Hand-over note after the customer visit

The customer sells garden machinery through dealers. Their buyers own steep, bumpy lawns where two-wheel-drive robots slip and get stuck. They want an all-wheel-drive robotic lawn mower that runs without a boundary wire. It is a premium product, but cost is watched. Volume is 60,000 a year.

What it must do:
- Cut at least 350 mm wide, with the height set by the machine from 30 mm or lower to at least 60 mm.
- Climb a 70% bank and drive at 0.5 m/s or more on the level.
- Turn on the spot without tearing the turf.
- Keep all wheels driving when one of them stands 20 mm higher than the others.
- At the lowest cut, survive a root that stands 20 mm above the blades.
- Run 190 minutes on a charge at an average draw of 80 W, from a 21.6 V supply.
- Touch an obstacle at 0.15 m/s without a hard knock.
- Stop the blades within 2 s of a press on the stop control or of being lifted, and pass the safety standard for robotic mowers, EN 50636-2-107.

Limits:
- At most 760 mm long, 570 wide and 310 high, and 21 kg, so that one person can carry it.
- It lives outdoors all season and is hosed down: IP56.

It must fit the customer's existing dock. The mower backs in. Two sprung dock contacts, 18 mm apart and 161 mm above the ground, meet its tail and deliver 6 A at up to 25.6 V. The dock also sends an infrared homing beam. The dock and the satellite reference station are not ours to design.

We mould, press, machine, weld and assemble in house. Regular suppliers cover castings, forgings, extrusions, tube, rubber, powder metal, springs, fasteners, gears, motors and electronics.

The designer's answer:

**What the bank asks of the wheels**

I plan for 18.6 kg on wheels of 180 mm. A 70% bank is 35 degrees, so the pull is 18.6 × 9.81 × 0.573 = 105 N, or 9.4 N m at the axles. Rolling drag adds about 1 N m, an estimate. Uphill the weight moves to the rear. If the front wheels gave nothing, each rear wheel would need about 5.2 N m. That sets the peak torque. For jolts I take half the weight, three times over, on one wheel: about 275 N.

**Turning without steering**

To turn about the middle of the rear axle, front wheels 430 mm ahead and 168 mm out would have to steer through atan(430/168) = 69 degrees. That needs two steering drives and room for a 180 mm wheel lying almost crosswise. Castors turn freely but don't drive. I choose driven front wheels whose rims are free rollers: two staggered rows of eight on each wheel. They pull forwards and roll sideways. The rear wheels have plain lugged tyres.

**A front axle that rocks**

Four wheels fixed to a stiff body would lift one off uneven ground. The front beam therefore rocks 4 degrees each way on a lengthwise 10 mm pin. With the wheels 168 mm from the middle, that is 2 × 168 × sin 4° = 23 mm from side to side.

The pin sits in slotted acetal bushes and falls 6 mm when the nose is lifted. Two magnets then move away from their sensors, which report the lift. The bush flanges, 24 mm high, guide the beam's faces and take the drive reaction: 2 × 6.7 N m over 24 mm is about 560 N. Two soft springs, 1.1 N each at rest, only level the beam. Stiffer ones would push it out of its seat uphill.

**Torque inside the hub**

A frameless 50 × 14 mm motor gives 0.42 N m. Driving the wheel directly would take about twelve times that. A planetary set fits inside the hub: sun 15 teeth, three planets of 63 on fixed pins, ring 141, module 0.5. The ratio is 141/15 = 9.4, which gives 3.7 N m rated after losses and 6.7 N m peak. At peak the ring carries 6.7/0.03525 = 190 N, or 63 N per planet. That presses the flanks of sun and planets with about 600 N/mm², so the sintered steel has to be hardened, and the teeth's life worked out.

The motor's fixed shaft is hollow for the lead and is clamped to the beam by a cap. Four M4 screws at 1.2 N m press with about 6 kN. Friction then holds 0.15 × 6 kN × (7 + 6) mm = 11.7 N m against the 6.7 peak, and a flat between two shoulders stops the shaft from sliding out. One rear casting carries both rear motors, so the wheels' weight bends the casting and not the plastic floor. The drive torque and one-sided jolts still pass into the floor through eight screws.

**Two discs side by side**

A single 350 mm disc would pass about 20 mm from the wheels, with little room for guards. At equal tip speed it would also store about twice the energy of two 175 mm discs, all of which must be stopped in 2 s. I use two discs that sweep 198 mm each, 202 mm apart, at 2,800 rpm. Each has its own motor of 0.28 N m, or 82 W.

Six stainless blades per disc swing on shoulder screws, so they fold back from a stone. A 2.5 g blade pulls on its screw with about 17 N. The price of standing side by side is a 4 mm gap between the two circles.

**Raising the cutters, and letting them give way**

Both cutters hang from one die-cast carrier on four 8 mm rods. A gear motor with a Tr8 × 2 screw moves it from 25 to 70 mm. The screw locks itself. The motor gives 100 N against a deck estimated at 17.5 N.

The carrier only rests on the nut, so a root can push it up 27 mm at the lowest cut. A push under one disc acts 101 mm off centre. Plain bushes 24 mm long with friction of 0.15 jam beyond 24/(2 × 0.15) = 80 mm, so I use ball bushings. Soft EPDM boots close the two openings in the floor.

**Keeping water out**

The chassis floor lies 100 mm up, with the axles below it and the boards above. Most screws from below enter blind bosses; the ten that hold the shell have sealing washers. The shell squeezes a 5.5 mm foam gasket into a 4 mm gap, which is 27%. Lip seals guard wheels and spindles, and a membrane vent evens out the pressure.

**Energy and stopping**

Twenty-four 18650 cells, six in series and four in parallel, hold 24 × 3.6 V × 3.5 Ah = 302 Wh. They stand upright ahead of the rear axle. The main board lies behind them, not on top, which keeps the body low.

The stop cap, the key and a relay cut all drives without software. The relay's rest contact puts 1 ohm across the drive rail and so brakes the discs. The bumper moves 10 mm on two springs of 1.3 mm wire, from 21 to 82 N together, and takes about 0.51 J.

**Making 60,000 a year**

This volume pays for moulds and dies.
- Chassis, shell and covers are injection moulded: PC-ABS or ASA, with 1 degree of draft on the main walls and slides only for side openings.
- Wheel carriers, discs and guards are glass-filled nylon.
- Beams, hubs and motor housings are die-cast A380. The hub and motor castings carry stock where bearings are bored in one set-up.
- Planets and ring gears are pressed and sintered, the sun is hobbed, blades are sheared from strip, and charging contacts cold headed. The wheel shafts are turned from bar.

Motors, bearings, seals, ball bushings, cells, camera, antenna and screws are bought.

**Leads, assembly and service**

Wheel leads run through the 7 mm shaft bores, along the beams and up through 20 mm holes. The plugs pass these holes first, and split grommets follow. Cutter leads hang in loops for the lift's travel.

Hub and cutter motors are built on the bench. The chassis takes boots, lift motor, cutter deck and rods, then axles, bumper and wheels. Battery and boards go in from above. The shell is plugged in while it is held 150 mm up, and ten screws from below close it. Guards and discs come last. A blade needs one screw. The battery needs the shell off.

**Check against the brief**

- Size: met, 690 × 513 × 273 mm of 760 × 570 × 310. Mass: met as drawn, 18.6 kg of 21; the nose and brakes must fit into the 2.4 kg left.
- Cutting width: met, 202 + 198 = 400 mm against 350. Whether leaning grass and the next pass clear the 4 mm gap in the middle is to be tested; if not, the discs must be staggered and set closer together, so that their paths overlap. Height: met, 25 to 70 mm against 30 to 60.
- No boundary wire: satellite antenna and stereo camera are fitted; finding the way with them is to be tested.
- Speed: met, 382 degrees a second on 180 mm wheels is 0.6 m/s, against 0.5.
- 70% bank: missed where its foot is sharp, since the bumper touches first; elsewhere to be tested. The rear wheels' 5.2 N m is under the 6.7 peak but over the 3.7 rating, so long climbs may overheat them. How long they can hold it has to be worked out; if that is too short, the motors or the ratio must grow. Grip on wet grass is also open. Towards 80%, only about 2 N is estimated to stay on the front pin, so the mower must gather speed gently or it will report a false lift.
- Turf when turning: to be tested.
- Uneven ground: met, 23 mm at the middle of the wheels and 21 mm when they stand on their inner rollers, against 20. That leaves the stops 0.2 degrees of tolerance.
- Root at the lowest cut: to be tested. The deck has 27 mm of give, but whether it rides up a steep root is open. The give shrinks at higher settings and is nil at 70 mm.
- Running time: met. The cells' nominal capacity gives 302/80 = 3.78 h or 227 minutes when new, and 190 minutes are left once they have lost 16% of it. Cells of 3 Ah in the same size cost less, but would give 259/80 = 3.24 h or 194 minutes, a thin margin that goes as they age. Both discs at full load take over 164 W.
- Bump at 0.15 m/s: met for a square hit, 0.21 J of the 0.51 J. A hit on one corner loads mostly one spring, which takes 0.26 J; with 1.2 mm wire it would take only 0.18 J and bottom. The corner hit is still to be tested.
- Bump at full speed: missed. An unseen obstacle brings 3.3 J and bottoms the springs, which could hurt a child. The bumper needs a soft foam nose, within the 70 mm of length still free; its underside must clear the sharp foot of a 70% bank, which even the present bumper touches before the front wheels do. That foot then lies 458 mm ahead of the rear axle. A nose 30 mm thick would reach 626 mm and have to stay above 0.7 × (626 - 458) = 118 mm, but the bumper's front ends at 111 mm. So the bumper must be raised or reshaped with it. The nose's thickness and height and the bumper's new place have to be worked out and tested.
- Blade stop: to be tested, estimated at 1.3 s. EN 50636-2-107, IP56 and a season outdoors: to be tested.
- Dock: met, contacts 18 mm apart at 161 mm. An infrared receiver sits above them; homing and charging on the real dock are to be tested.
- Cost: not costed. Parts, tools and assembly have to be priced before release.

One trade-off and one danger remain. The cut ends about 57 mm inside the body's widest point on each side. The wheels have no mechanical brake, so without power the mower creeps downhill, at an estimated 0.08 m/s on 20 degrees and faster on a 70% bank, perhaps into a road. Standing safely without power is missed. Each of the four wheel motors needs a spring-applied brake that current releases. Its torque and its room in the hub have to be worked out; it costs money, mass and running time.

**Nose and brakes still to come**

The model that follows has neither the foam nose, with the bumper changed to suit, nor the wheel brakes yet. Both must be made before its release.

design.py (build123d, millimetres) builds the pieces and their assembly, and ends with product, the parts list, where each made piece names the folder of its shop programs. Its other words: bodies: what moves as one, the first standing still; joins: how the copies of a body hold; joints: a tree, each at 0 in the pose drawn; stops: copies that meet at the end of a range; couples: gears, screws, belts and cables; rolls: how it runs on the floor; springs: their two ends; cables: drawn only; order: each copy with the way it comes from, and how far; show: about six seconds of the product at work; along: threaded on before the wire is fixed; slings: cloth or cord fast to two bodies; yearly: how many are made in a year; spec: the ratings, loads, sizes and flows of such a product; drives: what moves each axis; tools: tool points with their payload. Part 1 of 4:

FILE: design.py
"""All-wheel-drive robotic lawn mower: X forward, Y left, Z up, origin on the ground under the rear axle."""
import functools
import math

from build123d import *


DRAFT = 1  # degrees, on every moulded wall
CAST_DRAFT = 2  # degrees, on die castings
SIDES = (1, -1)  # left, right
WHEELBASE, WHEEL_D = 430, 180
AXLE_Z = WHEEL_D / 2
PILOT = {2.9: 2.35, 3.5: 2.8, 4.2: 3.4}  # core holes for thread-forming screws
CLEAR = {2.9: 3.3, 3.5: 3.9, 4.2: 4.6, 3: 3.4, 4: 4.5}


def tan(degrees):
    return math.tan(math.radians(degrees))


def polar(radius, degrees):
    return radius * math.cos(math.radians(degrees)), radius * math.sin(math.radians(degrees))


def around(radius, count, start=0):
    return [polar(radius, start + k * 360 / count) for k in range(count)]


def paired(places):
    """Each place and its twin on the other side."""
    return [(x, s * y, *rest) for x, y, *rest in places for s in (SIDES if y else (1,))]


def both(half):
    """A closed outline from its left half, which runs from the rear to the front."""
    return [(x, -y, *rest) for x, y, *rest in half] + list(half[::-1])


def rect(length, width, radius=0, at=(0, 0)):
    return [(at[0] + a * length / 2, at[1] + b * width / 2, radius) for a, b in ((-1, -1), (1, -1), (1, 1), (-1, 1))]


# Body: the left half of the plan from tail to nose (x, y, corner radius), and the seam between shell and chassis (x, z)
BODY_Y = 230
PLAN = [(-94, 34, 10), (-28, 62, 10), (62, 217, 9), (122, BODY_Y, 40), (287, BODY_Y, 38), (362, 72, 28), (490, 53, 90), (537, 33, 16)]
SEAM = [(-160, 217), (-28, 205), (62, 176), (122, 162), (287, 130), (362, 152), (600, 105)]
SEAM_GAP, GASKET_W, GASKET_H = 4, 3.8, 5.5  # the shell's lip squeezes the foam by 27 per cent, and still presses it where the seam gapes by 1

# Top shell: the crown's height at each of CROWN_Y, row by row from tail to nose
SHELL_WALL, SHELL_TOP = 2.5, 3.6  # skirt; crown, measured upright
CROWN_Y = (0, 28, 52, 76, 104, 145, 190, 250)
CROWN = {
    -110: (223, 222, 219, 214, 207, 196, 183, 165),
    -60: (233, 232, 229, 224, 217, 206, 193, 175),
    -10: (242, 241, 238, 233, 226, 215, 201, 182),
    40: (249, 248, 245, 240, 232, 220, 205, 184),
    90: (251, 250, 247, 241, 232, 218, 200, 175),
    140: (249, 248, 244, 237, 227, 212, 193, 164),
    190: (245, 244, 239, 230, 218, 202, 183, 153),
    240: (239, 238, 233, 221, 206, 191, 172, 142),
    290: (230, 229, 224, 210, 196, 180, 160, 132),
    340: (219, 218, 212, 196, 181, 165, 147, 122),
    390: (205, 203, 196, 180, 165, 150, 134, 112),
    440: (188, 186, 178, 163, 149, 136, 122, 104),
    490: (167, 164, 156, 143, 131, 120, 109, 95),
    540: (139, 136, 129, 119, 110, 102, 95, 86),
}
FLANK = [(-160, 169, 0), (122, BODY_Y, 60), (287, BODY_Y, 40), (362, 72, 33), (560, 42.6, 0)]  # the leaning facets over the lip
FLANK_LEAN, LIP_H = (33, 38, 22, 12), 6
DECK_PEAK, WING_ROOT, WING_TIP, TAIL_TOP = (55, 46, 249), (-14, 58, 223), (74, 203, 194), (-93, 28, 225)  # corners of the rear facets
SONAR_D, SONAR_SIDE, SONAR_FRONT = 16, (245, 99, 216), (393, 0, 215)
POD_R, POD_LEAN = 12, 3
LENS = [(3, 1.5, 1), (53, 1.5, 1), (46, 20, 1), (15, 15, 3)]  # on the corner facet
LENS_SUNK, LENS_T = 0.9, 1.6
LENS_WINDOW = rect(24, 5, 0, (32, 11))  # the light's way through the shell
PLINTH_X, PLINTH_Z, PLINTH_SLOPE = 312, 226.5, 11.5  # middle of the camera's seat
PLINTH = rect(98, 84, 9, (PLINTH_X, 0))
PLINTH_SCREWS = paired([(PLINTH_X - 41, 34.5), (PLINTH_X + 41, 34.5)])
CAMERA_LEAD, CAMERA_LEAD_D, CAMERA_LEAD_Z, CAMERA_GROMMET_T = (307, 0), 14, 224.9, 4.6  # the lead's plug passes the holes
STOP = both([(50, 25, 4), (68, 41, 4), (117, 18, 4)])
STOP_X, STOP_FLOOR, STOP_TOP, STOP_TRAVEL = 80, 238, 260, 6
STOP_STEM_Z, STOP_PIPE_TOP, STOP_STEM_D, STOP_SEAL = 221, 251, 7.5, (8, 12, 3)  # the stem's guide stands higher than rain can, and ends in a lip seal
DRAIN_AT, DRAIN_BORE, DRAIN_Z, NIPPLE_D, NIPPLE_GAP = (66, 0), 5, 208, 10, 2.8  # the stop cap's pocket drains through a hollow post, which a foam washer joins to the shell's nipple
KEYS = [rect(15, 19, 6, (150, 10.5)), rect(15, 19, 6, (150, -10.5)), rect(13, 13, 6, (132, 32)), rect(13, 13, 6, (132, -32))]  # home, mow, power, start
KEY_MAT_Z, KEY_BOARD_Z = 239.5, 229.5
KEY_BOARD_SCREWS = paired([(112, 38), (168, 24)])
RAIN_PINS, RAIN_Z = paired([(194, 9)]), 243.5
ANTENNA_X, ANTENNA_Z, ANTENNA_SCREWS = 2, 226, [(-26, 0), (30, 0)]
POSTS = paired([(-58, 0, 210), (127, 186, 174), (288, 170, 148), (335, 55, 190), (486, 0, 144)])  # shell screws, and where post and boss meet
WING_POSTS = paired([(25, 104, 196)])  # those over the rear wheels
SHELL_SCREWS, POST_CUP = POSTS + WING_POSTS, (8.9, 2.5)  # cups on the posts lead the shell's bosses to their places: across and deep

# Chassis
WALL, FLOOR_Z, FLOOR_T = 4, 100, 4  # the floor's underside is the cutter recess's ceiling
FLOOR_TOP = FLOOR_Z + FLOOR_T
SKIRT_Z, BAY_Z, TAIL_LEAN, WING_T = 58, 66, 8, SEAM_GAP + 3
ARCH = [(122, 250, 0), (90, 84, 14), (-150, 43, 0), (-150, 250, 0)]  # the rear wheel's room
WING_RIBS = (118, 152, 186)
BULKHEADS = [(-47, 49), (88, 80), (353, 88), (498, 46)]  # x and half width of the walls under the floor
BOSS_TOP = 115  # blind bosses for screws from below
PANEL = [(123, 80, 8), (266, 80, 12), (264, 122, 12), (125, 146, 8)]  # (x, z)
GRIP = [(133, 109, 4), (256, 109, 3), (256, 118, 3), (133, 139, 4)]
PANEL_SUNK, GRIP_DEEP = 1.4, 19
RAIL_SCREW_X, RAIL_SCREW_Z = (136, 198, 256), 65
TAIL_PANEL_Z, TAIL_PANEL = 156, rect(84, 44, 5)
TAIL_WINDOW = rect(66, 30, 4)
GROMMETS, GROMMET_HOLE, WHEEL_LEAD_D = paired([(65, 24), (378, 32)]), 20, 5.5  # a wheel's plug passes the bare hole, and the split grommet follows
NOSE_GROMMET, NOSE_GROMMET_HOLE, BUMPER_LEAD_D = (515, 0), 14, 3
VENT_AT, VENT_D = (-28, 0), 12

# Axles. Both beams are drawn about their wheels' axis.
ROCK, DROP = 4, 6  # degrees each way with the pivot pin seated; how far the pin falls in its slots when the nose is lifted
BEAM_W, BEAM_TOP, BEAM_LOW, BEAM_KEEL, CAST_WALL = 26, FLOOR_Z - AXLE_Z, -12, -17, 4.5
CLAMP_IN, CLAMP_OUT, CLAMP_W, CLAMP_TOP, NECK_TOP, NECK_RIB = 74, 113, 35, 12, 16, 5
CLAMP_SCREWS = [(x, y) for x in (-12.5, 12.5) for y in (CLAMP_IN + 5.5, CLAMP_OUT - 5)]
AXLE_D, AXLE_BORE, CLAMP_D, CLAMP_GAP, CAP_T, NECK_Y = 15, 7, 14, 0.6, 8, 69  # the shaft is thinner in the clamp, so that bearing and seal pass over it
AXLE_FLAT, AXLE_FLAT_Y = 6, (80, 111)  # the cap's pad lies between the flat's two shoulders, and keeps the wheel on
PIVOT_D, PIVOT_L, PIVOT_BUSH_D, PIVOT_BUSH_L, PIVOT_FLANGE_D = 10, 60, 14, 13, 18
TUNNEL_L, TUNNEL_TOP, HUMP_WALL = 32, 116, 3
SADDLE_SCREW_Y, SADDLE_T, PIVOT_CAP_T = 17, 6, 4
PIVOT_SCREWS = [(WHEELBASE + s * (TUNNEL_L + PIVOT_BUSH_L) / 2, SADDLE_SCREW_Y) for s in SIDES]
AXLE_MAGNETS, AXLE_MAGNET_TOP = paired([(0, 40)]), 21  # on the front beam, under the lift sensors
FOOT_Y = (29, 48)  # of the rear beam's screws
BEAM_SCREWS = paired([(x, y) for x in (-19, 19) for y in FOOT_Y])
TOWER_Y, TOWER_LEAN, SPRING_FOOT = 93.5, 20, (WHEELBASE - 3, AXLE_Z + 22)  # (x, z) where the spring stands on the beam
TOWER_RISE, TOWER_D, TOWER_H, TOWER_CAP_H = 56, 34, 25, 14  # along the spring, from its foot to the tower's plate; then the tower on it
TOWER_PLATE, TOWER_RIBS, TOWER_HEXAGON = [(-64, -27, 2), (40, -36, 2), (6, 28, 17)], (-38, 22), 20
TAB_X, TAB_W, TAB_T, TAB_Y, TAB_SEAT = (-41, 24), 14, 5, ((-64, -50), (-66, -54)), 2.2
TAB_SCREWS = [(x - 0.7, y) for x, ys in zip(TAB_X, TAB_Y) for y in ys]
TAB_GAP, TAB_SEAL_T, TAB_SEAL_L, TAB_SEAL_Y = 1, 1.5, 9, (-42, -48.5)  # a foam collar seals each tab in its slot
AXLE_SPRING = dict(wire=1.4, outer=22, active_coils=28, fitted_length=TOWER_RISE + TOWER_H - 3, free_length=TOWER_RISE + TOWER_H + 4)  # soft: they level the beam, and the pin carries the nose, also uphill

# Wheels. Their z runs outward along the axle from the motor's inboard face, and their x points down.
HUB_Y = 114
SHELL_FLANGE, WHEEL_SEAT, WHEEL_FACE, SHELL_END, CAP_SEAT = 16, 22, 86, 78.5, 90
HUB_FLANGE_R, HUB_SCREW_R, HUB_SCREWS, HUB_SPIGOT_D, HUB_SEAL_D = 51, 47, 6, 83.4, 26
HUB_R, HUB_KEYS, KEY_W = 44.3, 8, 3
CAP_SCREW_R, CAP_SCREWS, CAP_PRELOAD = 34, 6, 0.3  # the screws spring the cap by so much, and its rim clamps the wheel
AXLE_IN, AXLE_STEP, AXLE_END, AXLE_NOSE_D, AXLE_PRESS, AXLE_RAMP = -38, 16.5, 27, 13, 0.025, (-0.5, 1.5)  # the nose is knurled
STATOR_D, STATOR_BORE, STACK_L, WINDING_H, ROTOR_BORE, AIR_GAP = 50, 35, 14, 4, 26, 0.6  # frameless motor 50 x 14
STATOR_SEAT_D, STATOR_Z, CUP_END, GEAR_FLOOR = 50.05, 38, 58.5, 62
MODULE, SUN, PLANET, PLANETS, GEAR_W, PLANET_W, BACKLASH = 0.5, 15, 63, 3, 8, 6, 0.1  # a ratio of 9.4
RING, RING_PRESS, RING_LEAD, PIN_PRESS = SUN + 2 * PLANET, 0.09, (0.25, 1), 0.03
PLANET_R, PLANET_PIN_D, GEAR_Z, RING_D = MODULE * (SUN + PLANET) / 2, 5, GEAR_FLOOR + 1, 81
PIN_CARRIER_Z, GEAR_POST_R, PLANET_BUSH_D, PLANET_FLOAT, BEARING_PRESS = 72, 30.5, 8, 0.2, 0.01
GEAR_POSTS = around(GEAR_POST_R, PLANETS, 60)
SHAFT_D, ROTOR_HUB_Z, ROTOR_BEARINGS = 8, 34, (43, 50)
SUN_COLLAR, SUN_NECK_D = (9, ROTOR_BEARINGS[1] + 5, ROTOR_BEARINGS[1] + 6), 6.2  # across, from and to; the hob runs out in the neck
STUB_PIN_D, STUB_FLOAT = SHAFT_D - 0.02, 1  # the 6002 locates the hub, and the 688 floats on its pin
JOURNAL_D, AXLE_SEAT_D = SHAFT_D + BEARING_PRESS / 2, AXLE_D + BEARING_PRESS / 2  # k5, under the bearings
PRESSED_BORE, REAMED_BORE, ROTOR_HUB_SLEEVE = SHAFT_D - 0.3, SHAFT_D - 0.02, (21.2, ROTOR_BORE - 0.06)  # of the sintered hubs
TYRE_IN, TYRE_OUT, RIM_R, TREAD_R, SHOULDER_R, LUGS, LUG_TEETH, TYRE_KEYS, TYRE_STRETCH = 25, 93, 66, 83, 77, 12, 5, 8, 0.5
ROLLERS, ROLLER_R, ROLLER_L, ROLLER_PIN_D, ROLLER_PIN_L, ROW_W = 8, 74, 40, 5, 50, 32
ROLLER_RIBS, ROLLER_PITCH, ROLLER_NOTCHES, ROLLER_BUSH_D = 7, 4.6, 6, 10
ROWS = [(WHEEL_SEAT + ROW_W / 2, 0), (WHEEL_SEAT + 3 * ROW_W / 2, 180 / ROLLERS)]  # place along the axle, and turn
CARRIER_R, CARRIER_SCREW_R, KNUCKLE_D = 56, 51, 12.8
TRIM_R, TRIM_W, TRIM_Z, DISH_R, CAP_R = 62, 4.6, 95.8, 64, 46.5

# Cutters and lift. Heights of what the lift carries are measured from the blades.
CUT_X, CUT_Y = 220, 101
CUT_LOW, CUT_HIGH, CUT_H = 25, 70, 55  # range, and the cutting height as drawn
DISC_D, DISC_T, DISC_RIM, DISC_TOP, DISC_SCREW_R, BLADES, BLADE_R = 170, 2.6, 3.6, 14, 12, 6, 75
BLADE_L, BLADE_W, BLADE_T, BLADE_HOLE, BLADE_PITCH, BLADE_BEVEL, BLADE_ROOM = 36, 18, 0.6, 5.5, 11, 20, 1
CUTTER_FOOT, CUTTER_BEARINGS, CUTTER_STATOR, CUTTER_TOP = 24, (31.5, 93), 74, 102
CUTTER_EAR_R, CUTTER_SEAL_D, GUARD_SCREWS = 35, 16, around(21.5, 4, 45)
CUTTER_SHAFT = 8, CUTTER_BEARINGS[0] + 7, CUTTER_STATOR - 4, CUTTER_BEARINGS[1] + 7  # foot, shoulders and top
DISC_HUB = 32, 14, 5.5  # flange and boss across, flange thick
HUB_PIN_D, HUB_PIN_L, HUB_PIN_Z = 2.5, 16, DISC_TOP + DISC_HUB[2] / 2
HUB_SEAT_D, HUB_SEAT_TOP = SHAFT_D - 0.03, CUTTER_FOOT - 0.5  # the hub slips on until the pin's holes line up
BELL_SEAT_D, WAVE_WASHER, WAVE_ROOM = 22.02, (17.8, 21.6, 0.3, 1.5), 1.2  # the upper 608 slides in the bell under a wave washer: inside, outside, thick and high
GUARD_Y, GUARD_X, GUARD_R, FINGER_SCREWS = 119, (-90, 52), 104, [(-74, 110), (36, 111)]
CARRIER_Z, CARRIER_RIM, GUIDE_Z, HAT_Z, HAT_D = 105, 113, (95, 119), 131, 43
CARRIER_X = 31
CARRIER = both([(-CARRIER_X, 62, 14), (-68, 88, 11), (-68, 113, 11), (-42, 117, 8), (-26, 143, 16), (26, 143, 16), (42, 117, 8), (68, 113, 11), (68, 88, 11), (CARRIER_X, 62, 14)])
WELL_D, WELL_TOP, BOOT_HOLE, BOOT_FOLDS, BOOT_CUFF = 84, 119, 68, 3, CUTTER_FOOT + 8.7
BOOT_WALL, BOOT_CREST, BOOT_REACH = 1, 0.5, (25, 45)  # the radius inside each crest; the radii at which the flanks would meet
ROD_X, ROD_SOCKET_Z, GUIDE_BORE, GUIDE_BUSH_D = 55, CUT_LOW + GUIDE_Z[0], 8, 15  # ball bushings LM8UU, which don't jam when one disc alone is pushed up
GUIDE_BOSS_Z, GUIDE_SEAT_D = (GUIDE_Z[0] + 1, GUIDE_Z[1] - 1), GUIDE_BUSH_D + 0.03
ROD_D, ROD_L = GUIDE_BORE - 0.01, CUT_HIGH + GUIDE_Z[1] - ROD_SOCKET_Z
ROD_HEAD, ROD_SOCKET, ROD_INSERT = (12, 3.5), (4, 3), (6, 7, 12)  # head; hexagon and its depth; insert
ROD_THREAD, ROD_NECK_D = (6, 9.5, 11), 4.7  # thread, its length and its reach; the relief that lets the shoulder seat
RODS = paired([(CUT_X - ROD_X, CUT_Y), (CUT_X + ROD_X, CUT_Y)])
LIFT_MOTOR_Z, LIFT_MOTOR_L, LIFT_LEAD, LIFT_SCREW_TOP, NUT_SCREWS = 114, 34, 2, 214, around(10.5, 4, 45)
FLOAT_SCREW, FLOAT_SCREWS = (4, 30, 7, 3), NUT_SCREWS[::2]  # the carrier only rests on the nut, and rises on two shoulder screws: shoulder across and long, head across and high
FLOAT_THREAD, DECK_FLOAT = (3, -0.8, -5), FLOAT_SCREW[1] - 3  # thread, from and to
LIFT_MOTOR_SCREWS = [(CUT_X + x, y) for x, y in around(25, 3, 180)]
ENCODER_Z, ENCODER_SCREWS = 109, [(CUT_X + 22, 0), (CUT_X - 11, 0)]
TOP_SENSOR, TOP_MAGNET = (261, 36, 181), (CARRIER_X, 36, (CARRIER_Z + CARRIER_RIM) / 2)  # the magnet faces the sensor from the carrier's rim

# Rails and belly covers
RAIL_Y, RAIL_Z, RAIL_WALL = 256.5, (55, 62, 72, 87), 2.8  # underside, shoulder, top, ears
RAIL_RIBS = (92, 167, 227, 290)
COVER_WALL = 3
TAIL_COVER, TAIL_COVER_SCREWS = both([(-50, 50, 8), (-28, 60, 20), (83, 79, 4)]), paired([(-35, 37), (70, 60)])
NOSE_COVER, NOSE_COVER_SCREWS = both([(358, 70, 4), (500, 48, 10)]), paired([(369, 0), (390, 51), (484, 34)])
NOSE_NOTCH_Z = 62  # the rim gives way to the front beam, which rocks 9 degrees once its pin has left the seat

# Bumper: z runs forward from the back of its face, x to the left and y up
BUMPER_X, BUMPER_Z, BUMPER_TRAVEL, BUMPER_WALL = 563, 100.5, 10, 2.4
BUMPER = [(rect(406, 49, 7), 0), (rect(394, 39, 7, (0, -1)), 21), (rect(362, 22, 6, (0, -0.5)), 33)]
BUMPER_NOTCH = [(-123, -1), (123, -1), (108, 18, 4), (-108, 18, 4)]  # (across, forward)
BUMPER_HAT, BUMPER_HAT_W, BUMPER_SCREWS = 19, 284, (-128, -40, 40, 128)
BUMPER_POST_Y, BUMPER_BAR, BUMPER_SENSOR_Y, BUMPER_STOP_Y = 102, (544, 560, 87, 113, 122), 66, (20, 116)  # bar: x from and to, z from and to, half length
BUMPER_FINS, BUMPER_FIN_PITCH, STATUS_LIGHT = 5, 5.4, (12, 3.4, 1)
BUMPER_SPRING = dict(wire=1.3, outer=14, active_coils=4, fitted_length=BUMPER_X + BUMPER_HAT - BUMPER_WALL - BUMPER_BAR[1], free_length=23)  # both take 0.51 J, the mower at 0.23 m/s; one alone takes a corner hit at 0.15 m/s
BUMPER_MAGNET_Z = BUMPER_TRAVEL + 3
TONGUE_X, TONGUE_W, MOUNT_WALL, TONGUE_SCREWS, TONGUE_SPIGOT = 462, 50, 3.6, [(470, 16), (523, 16)], (10, 3)  # spigots on the floor take a blow on a corner off the screws
SPIGOT_SLOT = 0.8  # their seats are slots, so much longer than wide, that point at the middle of the four: the two plastics shrink and swell differently
TONGUE_COVER_X, TONGUE_COVER_T, TONGUE_COVER_SCREWS, TONGUE_BOSS_Z = 502, 2.4, paired([(552, 23)]), 97

# Camera
CAMERA_X, CAMERA_Y = 344, 54  # its face, and half its width
CAMERA_TAIL, CAMERA_SHOULDER = (262, 20), (299, CAMERA_Y)  # the chamfer between them lets a driver at the plinth's rear screws
CAMERA = both([(*CAMERA_TAIL, 5), (*CAMERA_SHOULDER, 10), (CAMERA_X, CAMERA_Y, 3)])
CAMERA_Z, CAMERA_WALL = (239, 249, 263, 270, 273), 2  # floor, shoulder, joint, hood, ridge
CAMERA_SCREWS = [(291, 0), (322, 0)]
HOOD_NOTCH_X = 289
HOOD_EAR = [(305.4, 265), (305, 263), (308, 256, 2), (329, 256, 2), (331, 261), (339.4, 261, 1), (340, 263), (339.6, 265)]  # (x, z)
PLINTH_T, PLINTH_NECK, PLINTH_FINS = 2.6, both([(281, 22, 4), (343, 26, 4)]), (31, 35, 39)
KEYPAD_FEET = paired([(126, 20), (138, 6), (146, 30), (157, 25)])
STOP_ARM_Z, STOP_KEY_Z, STOP_KEY_W, STOP_MAGNET_X, STOP_MAGNET_TOP = 216, 218.5, 6.4, 103, KEY_BOARD_Z - 2  # an arm on the stem holds the magnet up to the Hall switch
STOP_SPRING = dict(wire=1.2, outer=19, active_coils=4, fitted_length=STOP_TOP - 2.2 - STOP_FLOOR, free_length=29)
CONTACTS, TAIL_KEY, TAIL_EYE = [(6, -9), (6, 9)], (-18, 0), (23, 0)  # on the tail panel
CONTACT, RAIN_PIN = (4, 11, 8.6, 1.6), (3.08, 10, 4.6, 1.4)  # shank across and long, head across and high

# Battery and boards
BATTERY_X, CELL_PITCH, CELL_ROWS, CELL_COLUMNS, CELL_D, CELL_L = 124, 20, 4, 6, 18.4, 65
BATTERY, BATTERY_WALL, CELL_Z, LINK_T, PAD_T, PROTECTION = rect(92, 132, 13), 2.7, 108.5, 0.3, 1.5, (60, 100, 6)
CELL_TOP = CELL_Z + CELL_L
BATTERY_TOP = CELL_TOP + LINK_T + PROTECTION[2] + 2 * PAD_T + BATTERY_WALL
BALANCE_TAPS, BATTERY_LEAD_HOLE = [(-CELL_PITCH, k * CELL_PITCH) for k in (-2, 0, 2)], 10
BATTERY_LUG_Z, BATTERY_SCREWS, BATTERY_LEAD = 116, paired([(BATTERY_X - 20, 73), (BATTERY_X + 20, 73)]), (-17, -14)
CELLS = [((i - (CELL_ROWS - 1) / 2) * CELL_PITCH, (j - (CELL_COLUMNS - 1) / 2) * CELL_PITCH, j) for j in range(CELL_COLUMNS) for i in range(CELL_ROWS)]
LINK_HOLE, LINK_HOLES = 3, [(k * CELL_PITCH, 0) for k in (-1, 0, 1)]
BOARD_T, BOARD_HOLE, BOARD_CORNER = 1.6, 3.2, 3
MAIN_BOARD_X, MAIN_BOARD_Z, MAIN_BOARD, MAIN_BOARD_SCREWS = 5, 122, (102, 88), paired([(-40, 22), (50, 38)])
DRIVER_AT, DRIVER_Z, DRIVER_BOARD, DRIVER_HOLES = (205, 177), 112, (132, 58), [(x, y) for x in (-61, 61) for y in (-24, 24)]
DRIVER_SCREWS = paired([(DRIVER_AT[0] + x, DRIVER_AT[1] + y) for x, y in DRIVER_HOLES])
KEY_BOARD_X, KEY_BOARD = 135, (78, 88)
ENCODER_BOARD_X, ENCODER_BOARD = CUT_X + 20, (72, 24)
COMPUTER_X, COMPUTER, COMPUTER_SCREWS = 324, (56, 85, 24), paired([(299.5, 39), (348.5, 39)])
FLOOR_RIBS = [((x, -y), (x, y)) for x, y in ((182, 52), (288, 150), (362, 60))] + [((x0, s * y), (x1, s * y)) for s in SIDES for x0, x1, y in ((110, 186, 140), (254, 312, 140), (-40, 56, 10))]
PLUG_H, POWER_PLUG_H = 8, 16  # over the board, to where the lead leaves
MAIN_SOCKETS = {"battery": (44, -14), "left power": (33, 38), "right power": (33, -38), "left data": (21, 39), "right data": (21, -39), "lift": (11, 39), "axle": (1, 39), "shell": (-14, 39), "antenna": (-29, 39),
                "encoder": (6, -39), "bumper": (-10, -39), "computer": (-25, -39), "charge": (-44, 10), "key": (-46, -2), "dock": (-46, -11)}
DRIVER_SOCKETS = {"wheel a": (-36, -22), "disc": (0, -22), "wheel b": (36, -22), "power": (-60, 0), "data": (60, 0)}
KEY_SOCKETS = {"main": (-18, 4), "left light": (-33, 24), "right light": (-33, -24), "left sonar": (18, 38), "right sonar": (18, -38), "front sonar": (33, -8), "rain": (33, 6)}
ENCODER_SOCKETS = {"top sensor": (18, 0), "main": (29, 0)}

# Bought parts
BEARINGS = {"688": (8, 10.6, 11, 16, 5), "608": (8, 12.5, 13.1, 22, 7), "6002": (15, 20.4, 21, 32, 9)}  # bore, inner ring, outer ring's bore, outside, width
SWITCH, SONAR_L = (14, 10, 5), 6  # Hall switch; ultrasonic sensor behind its seat
LIP_SQUEEZE, GROOVE_SQUEEZE, LEAD_SEAL_L, CLAMP_BAND = 0.25, 0.45, 8, (56.7, 57.7, 3.6)  # rubber lips and grooves; the seal in the axle; the boot's clamp: inside, outside, width
BLADE_SCREW = (9.6, 2.6, 5.2, 6)  # head across and high, shoulder across, thread's length


def moved_in(corners, insets):
    """The outline (x, y, corner radius) with each side moved inward: one figure, or a pair for the two ends of each side."""
    points = [Vector(c[0], c[1]) for c in corners]
    sides = list(zip(points, points[1:] + points[:1]))
    hand = math.copysign(1, sum(a.cross(b).Z for a, b in sides))
    insets = insets if isinstance(insets, list) else [(insets, insets)] * len(sides)
    normals = [Vector(0, 0, hand).cross(b - a).normalized() for a, b in sides]
    lines = [(a + n * i, b + n * j) for (a, b), n, (i, j) in zip(sides, normals, insets)]
    out = []
    for k, corner in enumerate(corners):
        (a, b), (c, d) = lines[k - 1], lines[k]
        turn = (b - a).cross(d - c).Z
        meet = a + (b - a) * ((c - a).cross(d - c).Z / turn)
        radius = corner[2] if len(corner) > 2 else 0
        shrink = min(insets[k - 1][1], insets[k][0], key=abs) * math.copysign(1, turn * hand)
        out.append((meet.X, meet.Y, max(radius - shrink, 0.4) if radius else 0))
    return out


def outline(corners, z=0):
    """A closed wire at height z through (x, y, corner radius)."""
    points, turns = [Vector(c[0], c[1], z) for c in corners], []
    for k, p in enumerate(points):
        radius = corners[k][2] if len(corners[k]) > 2 else 0
        u, v = (points[k - 1] - p).normalized(), (points[(k + 1) % len(points)] - p).normalized()
        half = math.radians(u.get_angle(v)) / 2
        reach = radius / math.tan(half)
        turns.append((p + u * reach, p + (u + v).normalized() * (radius / math.sin(half) - radius), p + v * reach) if radius else (p,))
    edges = []
    for turn, following in zip(turns, turns[1:] + turns[:1]):
        edges += [Edge.make_three_point_arc(*turn)] if len(turn) > 1 else []
        edges.append(Edge.make_line(turn[-1], following[0]))
    return Wire(edges)


def tiers(*levels):
    """A solid ruled through outlines: (corners, z) or (corners, z, inset)."""
    return Solid.make_loft([outline(moved_in(c, inset[0]) if inset else c, z) for c, z, *inset in levels], ruled=True)


def prism(corners, z0, z1, draft=DRAFT, inset=0):
    """An outline at z0 drawn to z1, narrowing by its draft on the way."""
    if not draft:
        return Solid.extrude(Face(outline(moved_in(corners, inset), z0)), (0, 0, z1 - z0))
    return tiers((corners, z0, inset), (corners, z1, inset + abs(z1 - z0) * tan(draft)))


def turned(profile, at=(0, 0)):
    """A solid of revolution about Z from (radius, z, corner radius)."""
    return Pos(*at[:2]) * Solid.revolve(Plane.XZ * Face(outline(profile)), 360, Axis.Z)


def peg(d, z0, z1, at=(0, 0), draft=DRAFT):
    """A round post of diameter d at z0, narrowing by its draft toward z1."""
    base = Plane((at[0], at[1], z0), x_dir=(1, 0, 0), z_dir=(0, 0, z1 - z0))
    height = abs(z1 - z0)
    return Solid.make_cone(d / 2, d / 2 - height * tan(draft), height, base) if draft else Solid.make_cylinder(d / 2, height, base)


def bore(d, z0, z1, at=(0, 0)):
    return peg(d, z0, z1, at, 0)


def block(x0, x1, y0, y1, z0, z1):
    return Solid.make_box(abs(x1 - x0), abs(y1 - y0), abs(z1 - z0), Plane((min(x0, x1), min(y0, y1), min(z0, z1))))


def across(profile, y0=-400, y1=400):
    """A side profile (x, z, corner radius) drawn from y0 to y1."""
    return Solid.extrude(Pos(0, y0) * (Plane.XZ * Face(outline(profile))), (0, y1 - y0, 0))


def lengthwise(profile, x0, x1):
    """A cross section (y, z, corner radius) drawn from x0 to x1."""
    return Solid.extrude(Plane.YZ.offset(x0) * Face(outline(profile)), (x1 - x0, 0, 0))


def rib(a, b, thick, z0, z1, draft=0.5):
    """A straight rib from a to b, thick at its root z0."""
    run = Vector(b[0] - a[0], b[1] - a[1])
    place = Location((a[0], a[1], 0), (0, 0, math.degrees(math.atan2(run.Y, run.X))))
    return place * prism(rect(run.length, thick, at=(run.length / 2, 0)), z0, z1, draft)


def spun(shape, count, start=0):
    return [Rot(0, 0, start + k * 360 / count) * shape for k in range(count)]


def sided(shape, side):
    return shape if side > 0 else shape.mirror(Plane.XZ)


def twins(*shapes):
    return [sided(shape, s) for shape in shapes for s in SIDES]


def beyond(plane, reach=900):
    """All that lies on the side of the plane that its normal points to."""
    return plane * block(-reach, reach, -reach, reach, 0, reach)


def through(a, b, c):
    """The plane through three points, facing up."""
    normal = (Vector(b) - Vector(a)).cross(Vector(c) - Vector(a))
    return Plane(a, x_dir=Vector(b) - Vector(a), z_dir=normal * math.copysign(1, normal.Z))


def frame(origin, z_dir, x_dir):
    return Plane(origin, x_dir=x_dir, z_dir=z_dir).location


def seam(x):
    (x0, z0), (x1, z1) = next(pair for pair in zip(SEAM, SEAM[1:]) if x <= pair[1][0])
    return z0 + (z1 - z0) * (x - x0) / (x1 - x0)


def over_seam(lift, top=330):
    """All between the seam, raised by lift, and the height top."""
    return across([(x, z + lift) for x, z in SEAM] + [(SEAM[-1][0], top), (SEAM[0][0], top)])


def leaning(corners, z, leans, inset=0, lift=0):
    """Where walls that stand on the seam, each leaning in by its angle, are at height z."""
    ends = zip(corners, corners[1:] + corners[:1], leans)
    lines = moved_in(corners, [tuple((z - seam(p[0]) - lift) * tan(lean) + inset / math.cos(math.radians(lean)) for p in (a, b)) for a, b, lean in ends])
    return [(x, y, r) for (x, y, _), (_, _, r) in zip(lines, moved_in(corners, inset))]


def walls(corners, heights, leans, inset=0, lift=0):
    return tiers(*[(leaning(corners, z, leans, inset, lift), z) for z in heights])


def lip(inset):
    return walls(both(PLAN), (104, 262), [DRAFT] * 2 * len(PLAN), inset)


def crown(drop):
    rows = []
    for x, heights in CROWN.items():
        points = [(x, -y, z - drop) for y, z in zip(CROWN_Y[:0:-1], heights[:0:-1])] + [(x, y, z - drop) for y, z in zip(CROWN_Y, heights)]
        arch = Edge.make_spline(points, parameters=[p[1] for p in points])
        foot = [points[-1], (x, CROWN_Y[-1], 60), (x, -CROWN_Y[-1], 60), points[0]]
        rows.append(Wire([arch, *(Edge.make_line(a, b) for a, b in zip(foot, foot[1:]))]))
    return Solid.make_loft(rows)


def sonar_places():
    """Each sensor's seat: z points out of the shell."""
    x, y, z = SONAR_SIDE
    return [frame(SONAR_FRONT, (1, 0, 0), (0, 1, 0))] + [frame((x, s * y, z), (0, s, 0), (-s, 0, 0)) for s in SIDES]


def pods(inset):
    """The blisters that carry the ultrasonic sensors."""
    out = []
    for place, flank, length, sink in zip(sonar_places(), (52, 36, 36), (44, 56, 56), (15, 0, 0)):
        apex, foot = POD_R / math.cos(math.radians(flank)), -30 - 2 * inset
        arch = lambda low: moved_in([(-(apex - foot) / tan(flank), foot - low, 0), ((apex - foot) / tan(flank), foot - low, 0), (0, apex - low, POD_R)], inset * 1.1)
        face = Plane((0, 0, -inset * 1.2), x_dir=(1, 0, 0), z_dir=(0, tan(POD_LEAN), 1))
        out.append(place * (tiers((arch(0), 4), (arch(sink), -length)) - beyond(face)))
    return out


def plinth_seat(drop=0):
    return Plane((PLINTH_X, 0, PLINTH_Z - drop), x_dir=(1, 0, -tan(PLINTH_SLOPE)), z_dir=(tan(PLINTH_SLOPE), 0, 1))


@functools.cache
def skin(depth):
    """The shell's outer body at depth 0, the room inside it at depth 1."""
    inset, drop = depth * SHELL_WALL, depth * SHELL_TOP
    leans = [*FLANK_LEAN, 0, *FLANK_LEAN[::-1], 0]
    body = walls(both(FLANK), (108, 258), leans, inset, LIP_H) & lip(inset) & crown(drop)
    facets = [beyond(through(DECK_PEAK, WING_ROOT, corner).offset(-drop * 0.85)) for corner in (WING_TIP, TAIL_TOP)]
    body = body.cut(*twins(facets[0] & facets[1] & block(-200, 200, 2, 300, 100, 300)))
    pad = prism(PLINTH, 200, 245, 3, inset * 1.2 - 3) - beyond(plinth_seat(drop))
    return body.fuse(pad, *pods(inset)).solid()


def lens_place(side):
    """The corner facet: x runs forward along its foot, y up its slope (down on the left), z out."""
    (x0, y0, _), (x1, y1, _) = FLANK[:2]
    a, b = Vector(x0, y0, seam(x0) + LIP_H), Vector(x1, y1, seam(x1) + LIP_H)
    inward = Vector(y1 - y0, x0 - x1).normalized()
    facet = through(b, a, b + inward * tan(FLANK_LEAN[0]) + Vector(0, 0, 1))
    flip = lambda v: Vector(v.X, side * v.Y, v.Z)
    along = (b - a).normalized()
    return frame(flip(b - along * 60), flip(facet.z_dir), flip(along))


def lens_outline(side, inset=0, rise=0):
    """rise lifts the upper edge, so that the lens's seat draws upward."""
    return moved_in([(x, -side * (y + rise * (k > 1)), r) for k, (x, y, r) in enumerate(LENS)], inset)


def sonar_holes(reach=6):
    return [place * bore(SONAR_D, reach, -6) for place in sonar_places()]


def tab_slots(reach=75):
    """Where the towers' tabs pass through the nose."""
    half = TAB_W / 2 + TAB_GAP
    return twins(*[tower_place(1) * block(x - half, x + half, y, reach - TOWER_Y, -TAB_GAP, TAB_T + TAB_GAP) for x, y in zip(TAB_X, TAB_SEAL_Y)])


def lens_window():
    corners = [(lens_place(1) * Pos(x, -y, -LENS_SUNK)).position for x, y, _ in LENS_WINDOW]
    return prism([(c.X, c.Y) for c in corners], max(c.Z for c in corners) + 0.5, min(c.Z for c in corners) - 4, 2)


def shell_hollows():
    """What is sunk into the shell from above."""
    return [prism(STOP, STOP_FLOOR, 256, -DRAFT, -0.8), *[prism(key, KEY_MAT_Z - 1, 256, -DRAFT, -0.4) for key in KEYS],
            *[bore(PILOT[3.5], 203, 245, at) & beyond(plinth_seat(12)) for at in PLINTH_SCREWS], *[bore(3, RAIN_Z - 9, 250, at) for at in RAIN_PINS],
            prism(rect(9, 28, 4, (RAIN_PINS[0][0], 0)), RAIN_Z, 250, -5)]


def make_top_shell():
    with BuildPart() as inside:  # bosses and wells
        add([peg(8.4, z, 256, (x, y), -0.5) for x, y, z in SHELL_SCREWS])
        add([peg(6.4, KEY_BOARD_Z + BOARD_T, 256, at, -0.5) for at in KEY_BOARD_SCREWS] + [peg(6.4, ANTENNA_Z, 256, at, -0.5) for at in ANTENNA_SCREWS])
        add([peg(7.4, 198, 245, at, -0.5) & beyond(plinth_seat(14)) for at in PLINTH_SCREWS])
        add([peg(6.4, RAIN_Z - 7, 256, at, -0.5) for at in RAIN_PINS])
        add(twins(*[peg(7.4, z - 6, 215, (x, y), -0.5) & beyond(Plane(tower_place(1)).offset(TAB_T)) for x, y, z in tab_screws()]))
        add([prism(STOP, STOP_FLOOR - 2.4, 256, -DRAFT, -3), peg(12.6, STOP_STEM_Z, STOP_FLOOR - 1, (STOP_X, 0), -DRAFT), peg(NIPPLE_D, DRAIN_Z + NIPPLE_GAP, STOP_FLOOR - 1, DRAIN_AT, -DRAFT)])
        add([prism(key, KEY_MAT_Z, 256, -DRAFT, -2) for key in KEYS])
    with BuildPart() as shell:
        add(skin(0))
        add(skin(1), mode=Mode.SUBTRACT)
        add(over_seam(0, top=50), mode=Mode.SUBTRACT)
        add(inside.part & skin(0.5))
        add(shell_hollows() + sonar_holes() + tab_slots(), mode=Mode.SUBTRACT)
        add([lens_place(s) * tiers((lens_outline(s, -0.2), -LENS_SUNK), (lens_outline(s, -0.7, 2), 0.2)) for s in SIDES], mode=Mode.SUBTRACT)
        add(twins(lens_window()), mode=Mode.SUBTRACT)
        lead_top = CAMERA_LEAD_Z + CAMERA_GROMMET_T
        add([peg(STOP_SEAL[1] + 3.6, STOP_FLOOR - 1, STOP_PIPE_TOP, (STOP_X, 0), 0.5), peg(CAMERA_LEAD_D + 9, lead_top, 220, CAMERA_LEAD, -3) & beyond(plinth_seat(1)), peg(CAMERA_LEAD_D + 5, lead_top - 1, CAMERA_LEAD_Z, CAMERA_LEAD, 3)])
        add([peg(STOP_STEM_D + 0.4, STOP_STEM_Z - 1, STOP_PIPE_TOP + 1, (STOP_X, 0), -0.5), bore(STOP_SEAL[1], STOP_PIPE_TOP - STOP_SEAL[2], STOP_PIPE_TOP + 1, (STOP_X, 0)),
             peg(DRAIN_BORE, DRAIN_Z, STOP_FLOOR + 1, DRAIN_AT, -0.6), peg(CAMERA_LEAD_D + 3.6, CAMERA_LEAD_Z, 218, CAMERA_LEAD, -3), peg(CAMERA_LEAD_D, CAMERA_LEAD_Z - 1, 240, CAMERA_LEAD, -0.6)], mode=Mode.SUBTRACT)
        pilots = [(*post, 4.2) for post in SHELL_SCREWS] + [(*at, KEY_BOARD_Z + BOARD_T, 2.9) for at in KEY_BOARD_SCREWS] + [(*at, ANTENNA_Z, 2.9) for at in ANTENNA_SCREWS]
        add(skin(1) & Compound([peg(PILOT[d] + 0.15, z - 1, z + 40, (x, y), 0.6) for x, y, z, d in pilots]), mode=Mode.SUBTRACT)
        add(twins(*[bore(PILOT[3.5], z - 1, z + 10.6, (x, y)) for x, y, z in tab_screws()]), mode=Mode.SUBTRACT)
    return shell.part


def make_lens(side):
    with BuildPart() as lens:
        add(prism(lens_outline(side), -LENS_SUNK, LENS_T - LENS_SUNK, 8))
    return lens.part


def make_shell_gasket():
    with BuildPart() as gasket:
        add(lip(0.15) - lip(0.15 + GASKET_W))
        add([over_seam(GASKET_H - SEAM_GAP), over_seam(-SEAM_GAP, top=50)], mode=Mode.SUBTRACT)
    return gasket.part


def tub_leans():
    return [-DRAFT] * (2 * len(PLAN) - 1) + [-TAIL_LEAN]


def arch_outline(inset):
    return moved_in(ARCH, (FLOOR_Z - 170) * tan(DRAFT) - inset)


@functools.cache
def tub(inset, low):
    """The chassis's outer body from the height low, or a room inside it."""
    arch = prism(arch_outline(inset), 40, 230, DRAFT, (40 - FLOOR_Z) * tan(DRAFT)) - over_seam(inset * 0.8 - WING_T)
    return walls(both(PLAN), sorted({low, max(low, BAY_Z), 225}), tub_leans(), inset).cut(*twins(arch)).solid()


def side_place(side):
    """The side wall's outer face: x forward, y up on the right and down on the left, z out."""
    x0, x1 = PLAN[3][0], PLAN[4][0]
    a, b = Vector(x0, side * BODY_Y, seam(x0)), Vector(x1, side * BODY_Y, seam(x1))
    normal = (b - a).cross(Vector(0, side * tan(DRAFT), 1)).normalized() * -side
    origin = Vector(0, a.Y + (normal.X * a.X + normal.Z * a.Z) / normal.Y, 0)
    return frame(origin, normal, (1, -normal.X / normal.Y, 0))


def on_side(corners, side):
    return [(x, -side * z, r) for x, z, r in corners]


def tail_place():
    """The tail's outer face: x up it, z out."""
    x = PLAN[0][0]
    return frame((x + (seam(x) - TAIL_PANEL_Z) * tan(TAIL_LEAN), 0, TAIL_PANEL_Z), (-1, 0, -tan(TAIL_LEAN)), (-tan(TAIL_LEAN), 0, 1))


def side_openings(side, reach=3):
    place = side_place(side)
    return [place * prism(on_side(PANEL, side), -PANEL_SUNK, reach, -10, -0.3), place * prism(on_side(GRIP, side), -WALL - 1, 0, -4, -2.2),
            *[Pos(x, 0, RAIL_SCREW_Z) * Rot(-90 * side, 0, 45) * bore(CLEAR[3.5], BODY_Y - 7, BODY_Y + reach) for x in RAIL_SCREW_X]]


def tail_opening(reach=3):
    return tail_place() * prism(TAIL_WINDOW, -WALL - 1, reach, -TAIL_LEAN - 3)


def chassis_humps(wall):
    """What rises from the floor hollow: seen from above with its wall, or from below with none."""
    low = FLOOR_Z + 1 if wall else FLOOR_Z - 1
    post = lambda x, y, z: peg(9.6 + 2 * wall * 0.8, z - HUMP_WALL + wall, low, (x, y), -DRAFT)
    humps = [post(*at) for at in [*POSTS, (*DRAIN_AT, DRAIN_Z)]] + [post(*at) & over_seam((1 if wall else -1) - WING_T) for at in WING_POSTS]
    humps += [peg(WELL_D + 2 * wall, WELL_TOP - HUMP_WALL + wall, low, (CUT_X, s * CUT_Y), -DRAFT) for s in SIDES]
    tunnel = prism(rect(TUNNEL_L, 200, at=(WHEELBASE, 0)), TUNNEL_TOP + wall, low, -DRAFT, -wall)
    narrow = prism(both([(WHEELBASE - 40, 63.8), (WHEELBASE + 40, 52)]), FLOOR_Z - 2, 140) if not wall else tub(WALL / 2, FLOOR_Z)
    seat = Pos(WHEELBASE, 0, FLOOR_Z) * Rot(0, 90, 0) * bore(PIVOT_BUSH_D + 2 * wall, -PIVOT_L / 2 - 1 - wall, PIVOT_L / 2 + 1 + wall)
    return humps + [tunnel & narrow, seat & block(0, 600, -99, 99, low, 200)]


def under_screws():
    """Screws that go up into the floor: x, y and size."""
    return [(*at, 4.2) for at in BEAM_SCREWS + paired(PIVOT_SCREWS + TONGUE_SCREWS)] + [(*at, 3.5) for at in TAIL_COVER_SCREWS + NOSE_COVER_SCREWS]


def floor_bosses():
    """Bosses for screws from above: x, y, height and screw."""
    return ([(*at, MAIN_BOARD_Z, 2.9) for at in MAIN_BOARD_SCREWS] + [(*at, DRIVER_Z, 2.9) for at in DRIVER_SCREWS] + [(*at, ENCODER_Z, 2.9) for at in ENCODER_SCREWS + COMPUTER_SCREWS]
            + [(*at, LIFT_MOTOR_Z, 3.5) for at in LIFT_MOTOR_SCREWS] + [(*at, BATTERY_LUG_Z, 4.2) for at in BATTERY_SCREWS])

def make_chassis():
    with BuildPart() as chassis:
        add(tub(0, SKIRT_Z))
        add([tub(WALL, FLOOR_TOP), over_seam(-SEAM_GAP)], mode=Mode.SUBTRACT)
        recess = prism(leaning(both(PLAN), FLOOR_Z, tub_leans(), WALL), FLOOR_Z, SKIRT_Z - 2, -0.6).cut(*twins(prism(arch_outline(WALL), FLOOR_Z + 1, SKIRT_Z - 3, 0.6)))
        add(recess.cut(*[rib((x, -y - 9), (x, y + 9), 3.4, FLOOR_Z + 1, SKIRT_Z - 3, 0.6) for x, y in BULKHEADS]), mode=Mode.SUBTRACT)
        tail, rear, front, nose = [x for x, _ in BULKHEADS]
        add([across([(-100, 40), (rear - 4, 40), (rear - 4, BAY_Z), (tail - 3, BAY_Z), (-78, FLOOR_Z - 2), (-100, FLOOR_Z - 2)], -83, 83),
             across([(front + 4, 40), (560, 40), (560, FLOOR_Z), (526, FLOOR_Z), (nose + 3, BAY_Z), (front + 4, BAY_Z)], -100, 100),
             prism(rect(8, TONGUE_W + 1, at=(nose, 0)), FLOOR_Z, SKIRT_Z, -DRAFT)], mode=Mode.SUBTRACT)
        gussets = across([(58, seam(58) - WING_T + 1), (118, 144), (118, seam(118) - WING_T + 1)])
        add(twins(*[rib((50, y), (92 + (y - 84) * 0.193, y), 2.6, 178, 140) & gussets for y in WING_RIBS]))
        add(chassis_humps(HUMP_WALL))
        add([peg(14, z - 1, z + POST_CUP[1], (x, y)) - peg(POST_CUP[0], z, z + POST_CUP[1], (x, y), -15) for x, y, z in POSTS])
        add([peg(2 * d + 0.4, BOSS_TOP, FLOOR_Z + 1, (x, y), -DRAFT) for x, y, d in under_screws()] + [bore(TONGUE_SPIGOT[0] - 0.1, FLOOR_Z + 1, FLOOR_Z - TONGUE_SPIGOT[1], at) for at in paired(TONGUE_SCREWS)])
        add([peg(2 * d + 0.6, z, FLOOR_Z + 1, (x, y), -DRAFT) for x, y, z, d in floor_bosses()])
        add([peg(2 * ROD_INSERT[1], ROD_SOCKET_Z, FLOOR_Z + 1, at, -DRAFT) for at in RODS] + [rib((x + math.copysign(5, CUT_X - x), y), (x + math.copysign(11, CUT_X - x), y), 5, FLOOR_Z + 1, WELL_TOP - 1) for x, y in RODS])
        add([prism(rect(2.4, 18, at=(TOP_SENSOR[0] + 1.2, TOP_SENSOR[1])), TOP_SENSOR[2] + 8, FLOOR_Z + 1, -0.5), rib((TOP_SENSOR[0] + 1, TOP_SENSOR[1]), (TOP_SENSOR[0] + 16, TOP_SENSOR[1]), 3, FLOOR_Z + 1, TOP_SENSOR[2] - 12)])  # mast for the lift's top sensor
        add([rib(a, b, 2.2, FLOOR_Z + 1, FLOOR_TOP + 5) for a, b in FLOOR_RIBS])
        add([rib((x + math.copysign(5, x - CUT_X), y), (x + math.copysign(90, x - CUT_X), y), 2.6, FLOOR_Z + 1, WELL_TOP - 1) & tub(WALL / 2, FLOOR_Z) for x, y in RODS])  # carry the deck to the walls
        add(chassis_humps(0), mode=Mode.SUBTRACT)
        rock = 90 * tan(ROCK)
        notch = lengthwise([(-90, 50), (90, 50), (90, FLOOR_Z + rock), (0, FLOOR_Z), (-90, FLOOR_Z + rock)], WHEELBASE - 30, WHEELBASE + 30)
        add([notch & prism(rect(BEAM_W + 5, 200, at=(WHEELBASE, 0)), 110, 50, -3), prism(rect(BEAM_W + 3, 170), FLOOR_Z, 50, -3)], mode=Mode.SUBTRACT)  # the axles leave here
        add(side_openings(1) + side_openings(-1) + [tail_opening()], mode=Mode.SUBTRACT)
        add([bore(PILOT[d], FLOOR_Z - 4, BOSS_TOP - 2, (x, y)) for x, y, d in under_screws()] + [bore(PILOT[d], FLOOR_TOP - 2, z + 1, (x, y)) for x, y, z, d in floor_bosses()], mode=Mode.SUBTRACT)
        add([bore(CLEAR[4.2], z - 4, z + 1, (x, y)) for x, y, z in SHELL_SCREWS] + [bore(ROD_INSERT[1], FLOOR_TOP, ROD_SOCKET_Z + 1, at) for at in RODS], mode=Mode.SUBTRACT)
        add([bore(BOOT_HOLE, FLOOR_Z, WELL_TOP + 1, (CUT_X, s * CUT_Y)) for s in SIDES] + [bore(DRAIN_BORE, DRAIN_Z - 4, DRAIN_Z + 1, DRAIN_AT)], mode=Mode.SUBTRACT)
        add([bore(d, FLOOR_Z - 1, FLOOR_TOP + 1, at) for d, at in [*[(GROMMET_HOLE, at) for at in GROMMETS], (NOSE_GROMMET_HOLE, NOSE_GROMMET), (VENT_D, VENT_AT)]], mode=Mode.SUBTRACT)
    return chassis.part


def tower_place(side):
    up = Vector(tan(TOWER_LEAN), 0, 1).normalized()
    return frame(Vector(SPRING_FOOT[0], side * TOWER_Y, SPRING_FOOT[1]) + up * TOWER_RISE, up, (1, 0, -tan(TOWER_LEAN)))


def tab_screws():
    """The seats of the left tower's screws, which stand upright."""
    return [tuple((tower_place(1) * Pos(x, y, TAB_SEAT)).position) for x, y in TAB_SCREWS]


def along_y(d, y0, y1, z=0):
    return Pos(0, 0, z) * Rot(-90, 0, 0) * bore(d, y0, y1)


def lens_shaped(corners, top, low, draft=CAST_DRAFT, inset=0):
    """A die-cast body that is widest at its parting, z = 0."""
    return tiers((corners, low, inset - low * tan(draft)), (corners, 0, inset), (corners, top, inset + top * tan(draft)))


def beam_body():
    """The channel, with a ribbed neck and a clamp block at each end."""
    clamp = rect(CLAMP_W, CLAMP_OUT - CLAMP_IN, 4, (0, (CLAMP_IN + CLAMP_OUT) / 2))
    ramp = lengthwise([(CLAMP_IN - 9, 0), (CLAMP_IN + 22, 0), (CLAMP_IN + 22, CLAMP_TOP - 1), (CLAMP_IN + 6, NECK_TOP), (CLAMP_IN, NECK_TOP), (CLAMP_IN - 3, BEAM_TOP - 1)], -BEAM_W, BEAM_W)
    ribs = [rib((s * NECK_RIB, CLAMP_IN - 4), (s * NECK_RIB, CLAMP_IN + 23), NECK_RIB, BEAM_TOP - 1, NECK_TOP + 1, CAST_DRAFT) for s in SIDES]
    neck = prism(rect(BEAM_W - 0.6, 10, at=(0, CLAMP_IN - 1)), 0, CLAMP_TOP, CAST_DRAFT).fuse(*ribs) & ramp
    return [lens_shaped(rect(BEAM_W, 2 * CLAMP_IN - 2), BEAM_TOP, BEAM_LOW), *twins(neck, prism(clamp, 0, CLAMP_TOP, CAST_DRAFT))]


def axle_hollows(start):
    """The channel's room, the way for the wheel's lead, the shaft's seat, and the pockets beside it."""
    room = prism(rect(BEAM_W - 2 * CAST_WALL, CLAMP_IN + 1 - start, at=(0, (CLAMP_IN + 1 + start) / 2)), BEAM_TOP - CAST_WALL, BEAM_KEEL - 1, -CAST_DRAFT, 0.6)
    pockets = [prism(rect(5, 17, 1.5, (x * 1.02, (CLAMP_IN + CLAMP_OUT) / 2)), -0.1, CLAMP_TOP - CAST_WALL, 3) for x, _ in CLAMP_SCREWS[::2]]
    seat = HUB_Y + AXLE_IN - 0.5
    return [room - prism(rect(40, 40, at=(0, NECK_Y + 20)), 0, BEAM_TOP, -3), along_y(AXLE_BORE + 1, NECK_Y - 2, CLAMP_OUT), along_y(CLAMP_D, seat, CLAMP_OUT + 1), *pockets]


def beam_holes(places, top, cored):
    """M4, tapped through from the height top; as cast they are cored."""
    return [peg(2.6, top + 0.5, -1, at, -1) if cored else bore(4, -1, top + 0.5, at) for at in places]


def make_front_beam(cored=False):
    seat = Plane((SPRING_FOOT[0] - WHEELBASE, TOWER_Y, SPRING_FOOT[1] - AXLE_Z), z_dir=(tan(TOWER_LEAN), 0, 1))
    at, tip = (seat.origin.X, TOWER_Y), seat.origin.Z + 10
    keel = lengthwise([(-30, BEAM_LOW + 1), (-10, BEAM_KEEL), (10, BEAM_KEEL), (30, BEAM_LOW + 1)], -BEAM_W, BEAM_W)  # makes up for the pin's groove
    with BuildPart() as beam:
        add([*beam_body(), lens_shaped(rect(BEAM_W, 70), BEAM_TOP, BEAM_KEEL) & keel])
        add(twins(peg(24, CLAMP_TOP - 1, tip, at, CAST_DRAFT) - beyond(seat), peg(18.3, NECK_TOP, tip, at, 12)))  # spring seats
        add([peg(11, BEAM_TOP - 1, AXLE_MAGNET_TOP, place, CAST_DRAFT) for place in AXLE_MAGNETS])
        add([*twins(*axle_hollows(PIVOT_D - 1), peg(12, 0, tip - 3.5, at, 5)), prism(rect(BEAM_W - 2 * CAST_WALL, 2 * SADDLE_SCREW_Y - 10), 1, BEAM_KEEL - 1, -CAST_DRAFT, 0.9)], mode=Mode.SUBTRACT)
        add([peg(9, BEAM_TOP - 1, 0, (0, s * SADDLE_SCREW_Y), CAST_DRAFT) for s in SIDES])
        add([hollow for place in AXLE_MAGNETS for hollow in (bore(6.1, AXLE_MAGNET_TOP - 3, AXLE_MAGNET_TOP, place), peg(5, 0, AXLE_MAGNET_TOP - 6, place, CAST_DRAFT))], mode=Mode.SUBTRACT)
        add(Pos(0, 0, BEAM_TOP) * Rot(0, 90, 0) * bore(PIVOT_D, -20, 20), mode=Mode.SUBTRACT)
        add(beam_holes(paired(CLAMP_SCREWS), CLAMP_TOP, cored) + beam_holes(paired([(0, SADDLE_SCREW_Y)]), BEAM_TOP, cored), mode=Mode.SUBTRACT)
    return beam.part


def make_rear_beam(cored=False):
    foot = sum(FOOT_Y) / 2
    with BuildPart() as beam:
        add(beam_body())
        add(twins(prism(rect(52, 33, 4, (0, foot)), 0, BEAM_TOP, CAST_DRAFT)))
        add(twins(*axle_hollows(1.4)), mode=Mode.SUBTRACT)
        add(twins(*[prism(rect(10.4, 28, 2, (s * 18.6, foot)), -0.1, BEAM_TOP - 4, 3, -0.2) for s in SIDES]), mode=Mode.SUBTRACT)
        add([peg(CLEAR[4.2] + 0.6, BEAM_TOP - 5, BEAM_TOP + 1, at, 3) for at in BEAM_SCREWS] + beam_holes(paired(CLAMP_SCREWS), CLAMP_TOP, cored), mode=Mode.SUBTRACT)
    return beam.part


def make_axle_cap():
    """Its pad bears on the flat of the motor's shaft, with a gap to the block so that the screws squeeze."""
    middle, length = (CLAMP_IN + CLAMP_OUT) / 2, CLAMP_OUT - CLAMP_IN - 0.6
    with BuildPart() as cap:
        add(prism(rect(CLAMP_W, length, 4, (0, middle + 0.3)), -CLAMP_GAP, -CLAMP_GAP - CAP_T, CAST_DRAFT))
        add(prism(rect(17.4, length - 0.8, 1, (0, middle + 0.3)), -CLAMP_GAP - CAP_T + 0.1, -AXLE_FLAT - CAP_T, 4))
        add(along_y(CLAMP_D + 0.4, CLAMP_IN - 1, CLAMP_OUT + 1) - block(-9, 9, AXLE_FLAT_Y[0] + 0.2, AXLE_FLAT_Y[1] - 0.2, -9, -AXLE_FLAT), mode=Mode.SUBTRACT)
        add([peg(CLEAR[4], -CLAMP_GAP - CAP_T - 0.1, 0, at, -3) for at in CLAMP_SCREWS], mode=Mode.SUBTRACT)
    return cap.part


def saddle_plate(width, z0, z1):
    return prism(rect(width, 2 * SADDLE_SCREW_Y + 12, 4), z0, z1, CAST_DRAFT).cut(*[peg(CLEAR[4.2], z1 + 0.1, -0.1, (0, s * SADDLE_SCREW_Y), -3) for s in SIDES])


def make_beam_saddle():
    """A half clamp for the pivot pin, which lies along X."""
    with BuildPart() as saddle:
        add(saddle_plate(BEAM_W, CLAMP_GAP, CLAMP_GAP + SADDLE_T))
        add(Rot(0, 90, 0) * bore(PIVOT_D + 2 * SADDLE_T, -BEAM_W, BEAM_W) & prism(rect(BEAM_W - 0.6, 40), CLAMP_GAP + 1, 20, CAST_DRAFT))
        add(Rot(0, 90, 0) * bore(PIVOT_D, -BEAM_W, BEAM_W), mode=Mode.SUBTRACT)
    return saddle.part


def oval(d, z, narrowing=CAST_DRAFT):
    """A round of diameter d at height z, drawn out along +X by the pin's drop."""
    r, end = d / 2, d / 2 - DROP * tan(narrowing)
    edges = [Edge.make_three_point_arc((0, r), (-r, 0), (0, -r)), Edge.make_line((0, -r), (DROP, -end)), Edge.make_three_point_arc((DROP, -end), (DROP + end, 0), (DROP, end)), Edge.make_line((DROP, end), (0, r))]
    return Pos(0, 0, z) * Wire(edges)


def oval_post(d, z0, z1, draft, narrowing=CAST_DRAFT):
    return Solid.make_loft([oval(d, z0, narrowing), oval(d - 2 * abs(z1 - z0) * tan(draft), z1, narrowing)], ruled=True)


def pivot_cap_seat(d, reach):
    return Rot(0, -90, 0) * Solid.extrude(Face(oval(d, -reach)), (0, 0, 2 * reach))


def make_pivot_cap():
    with BuildPart() as cap:
        add(saddle_plate(PIVOT_BUSH_L, 0, PIVOT_CAP_T))
        add(pivot_cap_seat(PIVOT_BUSH_D + 2 * PIVOT_CAP_T, PIVOT_BUSH_L) & prism(rect(PIVOT_BUSH_L - 0.6, 40), 1, 20, CAST_DRAFT))
        add(pivot_cap_seat(PIVOT_BUSH_D - 0.04, PIVOT_BUSH_L), mode=Mode.SUBTRACT)
    return cap.part


def make_pivot_bush():
    """The pin stands at the slot's top, and falls along +X. The flange guides the beam and its saddle, and so takes the wheels' torque."""
    flange = (TUNNEL_L - BEAM_W) / 2 - 0.1
    with BuildPart() as bush:
        add([oval_post(PIVOT_BUSH_D + 0.04, 0, PIVOT_BUSH_L, 0.55), oval_post(PIVOT_FLANGE_D, 0, -flange, DRAFT)])
        add(oval_post(PIVOT_D + 0.1, PIVOT_BUSH_L, -flange, -0.55, 0), mode=Mode.SUBTRACT)
    return bush.part
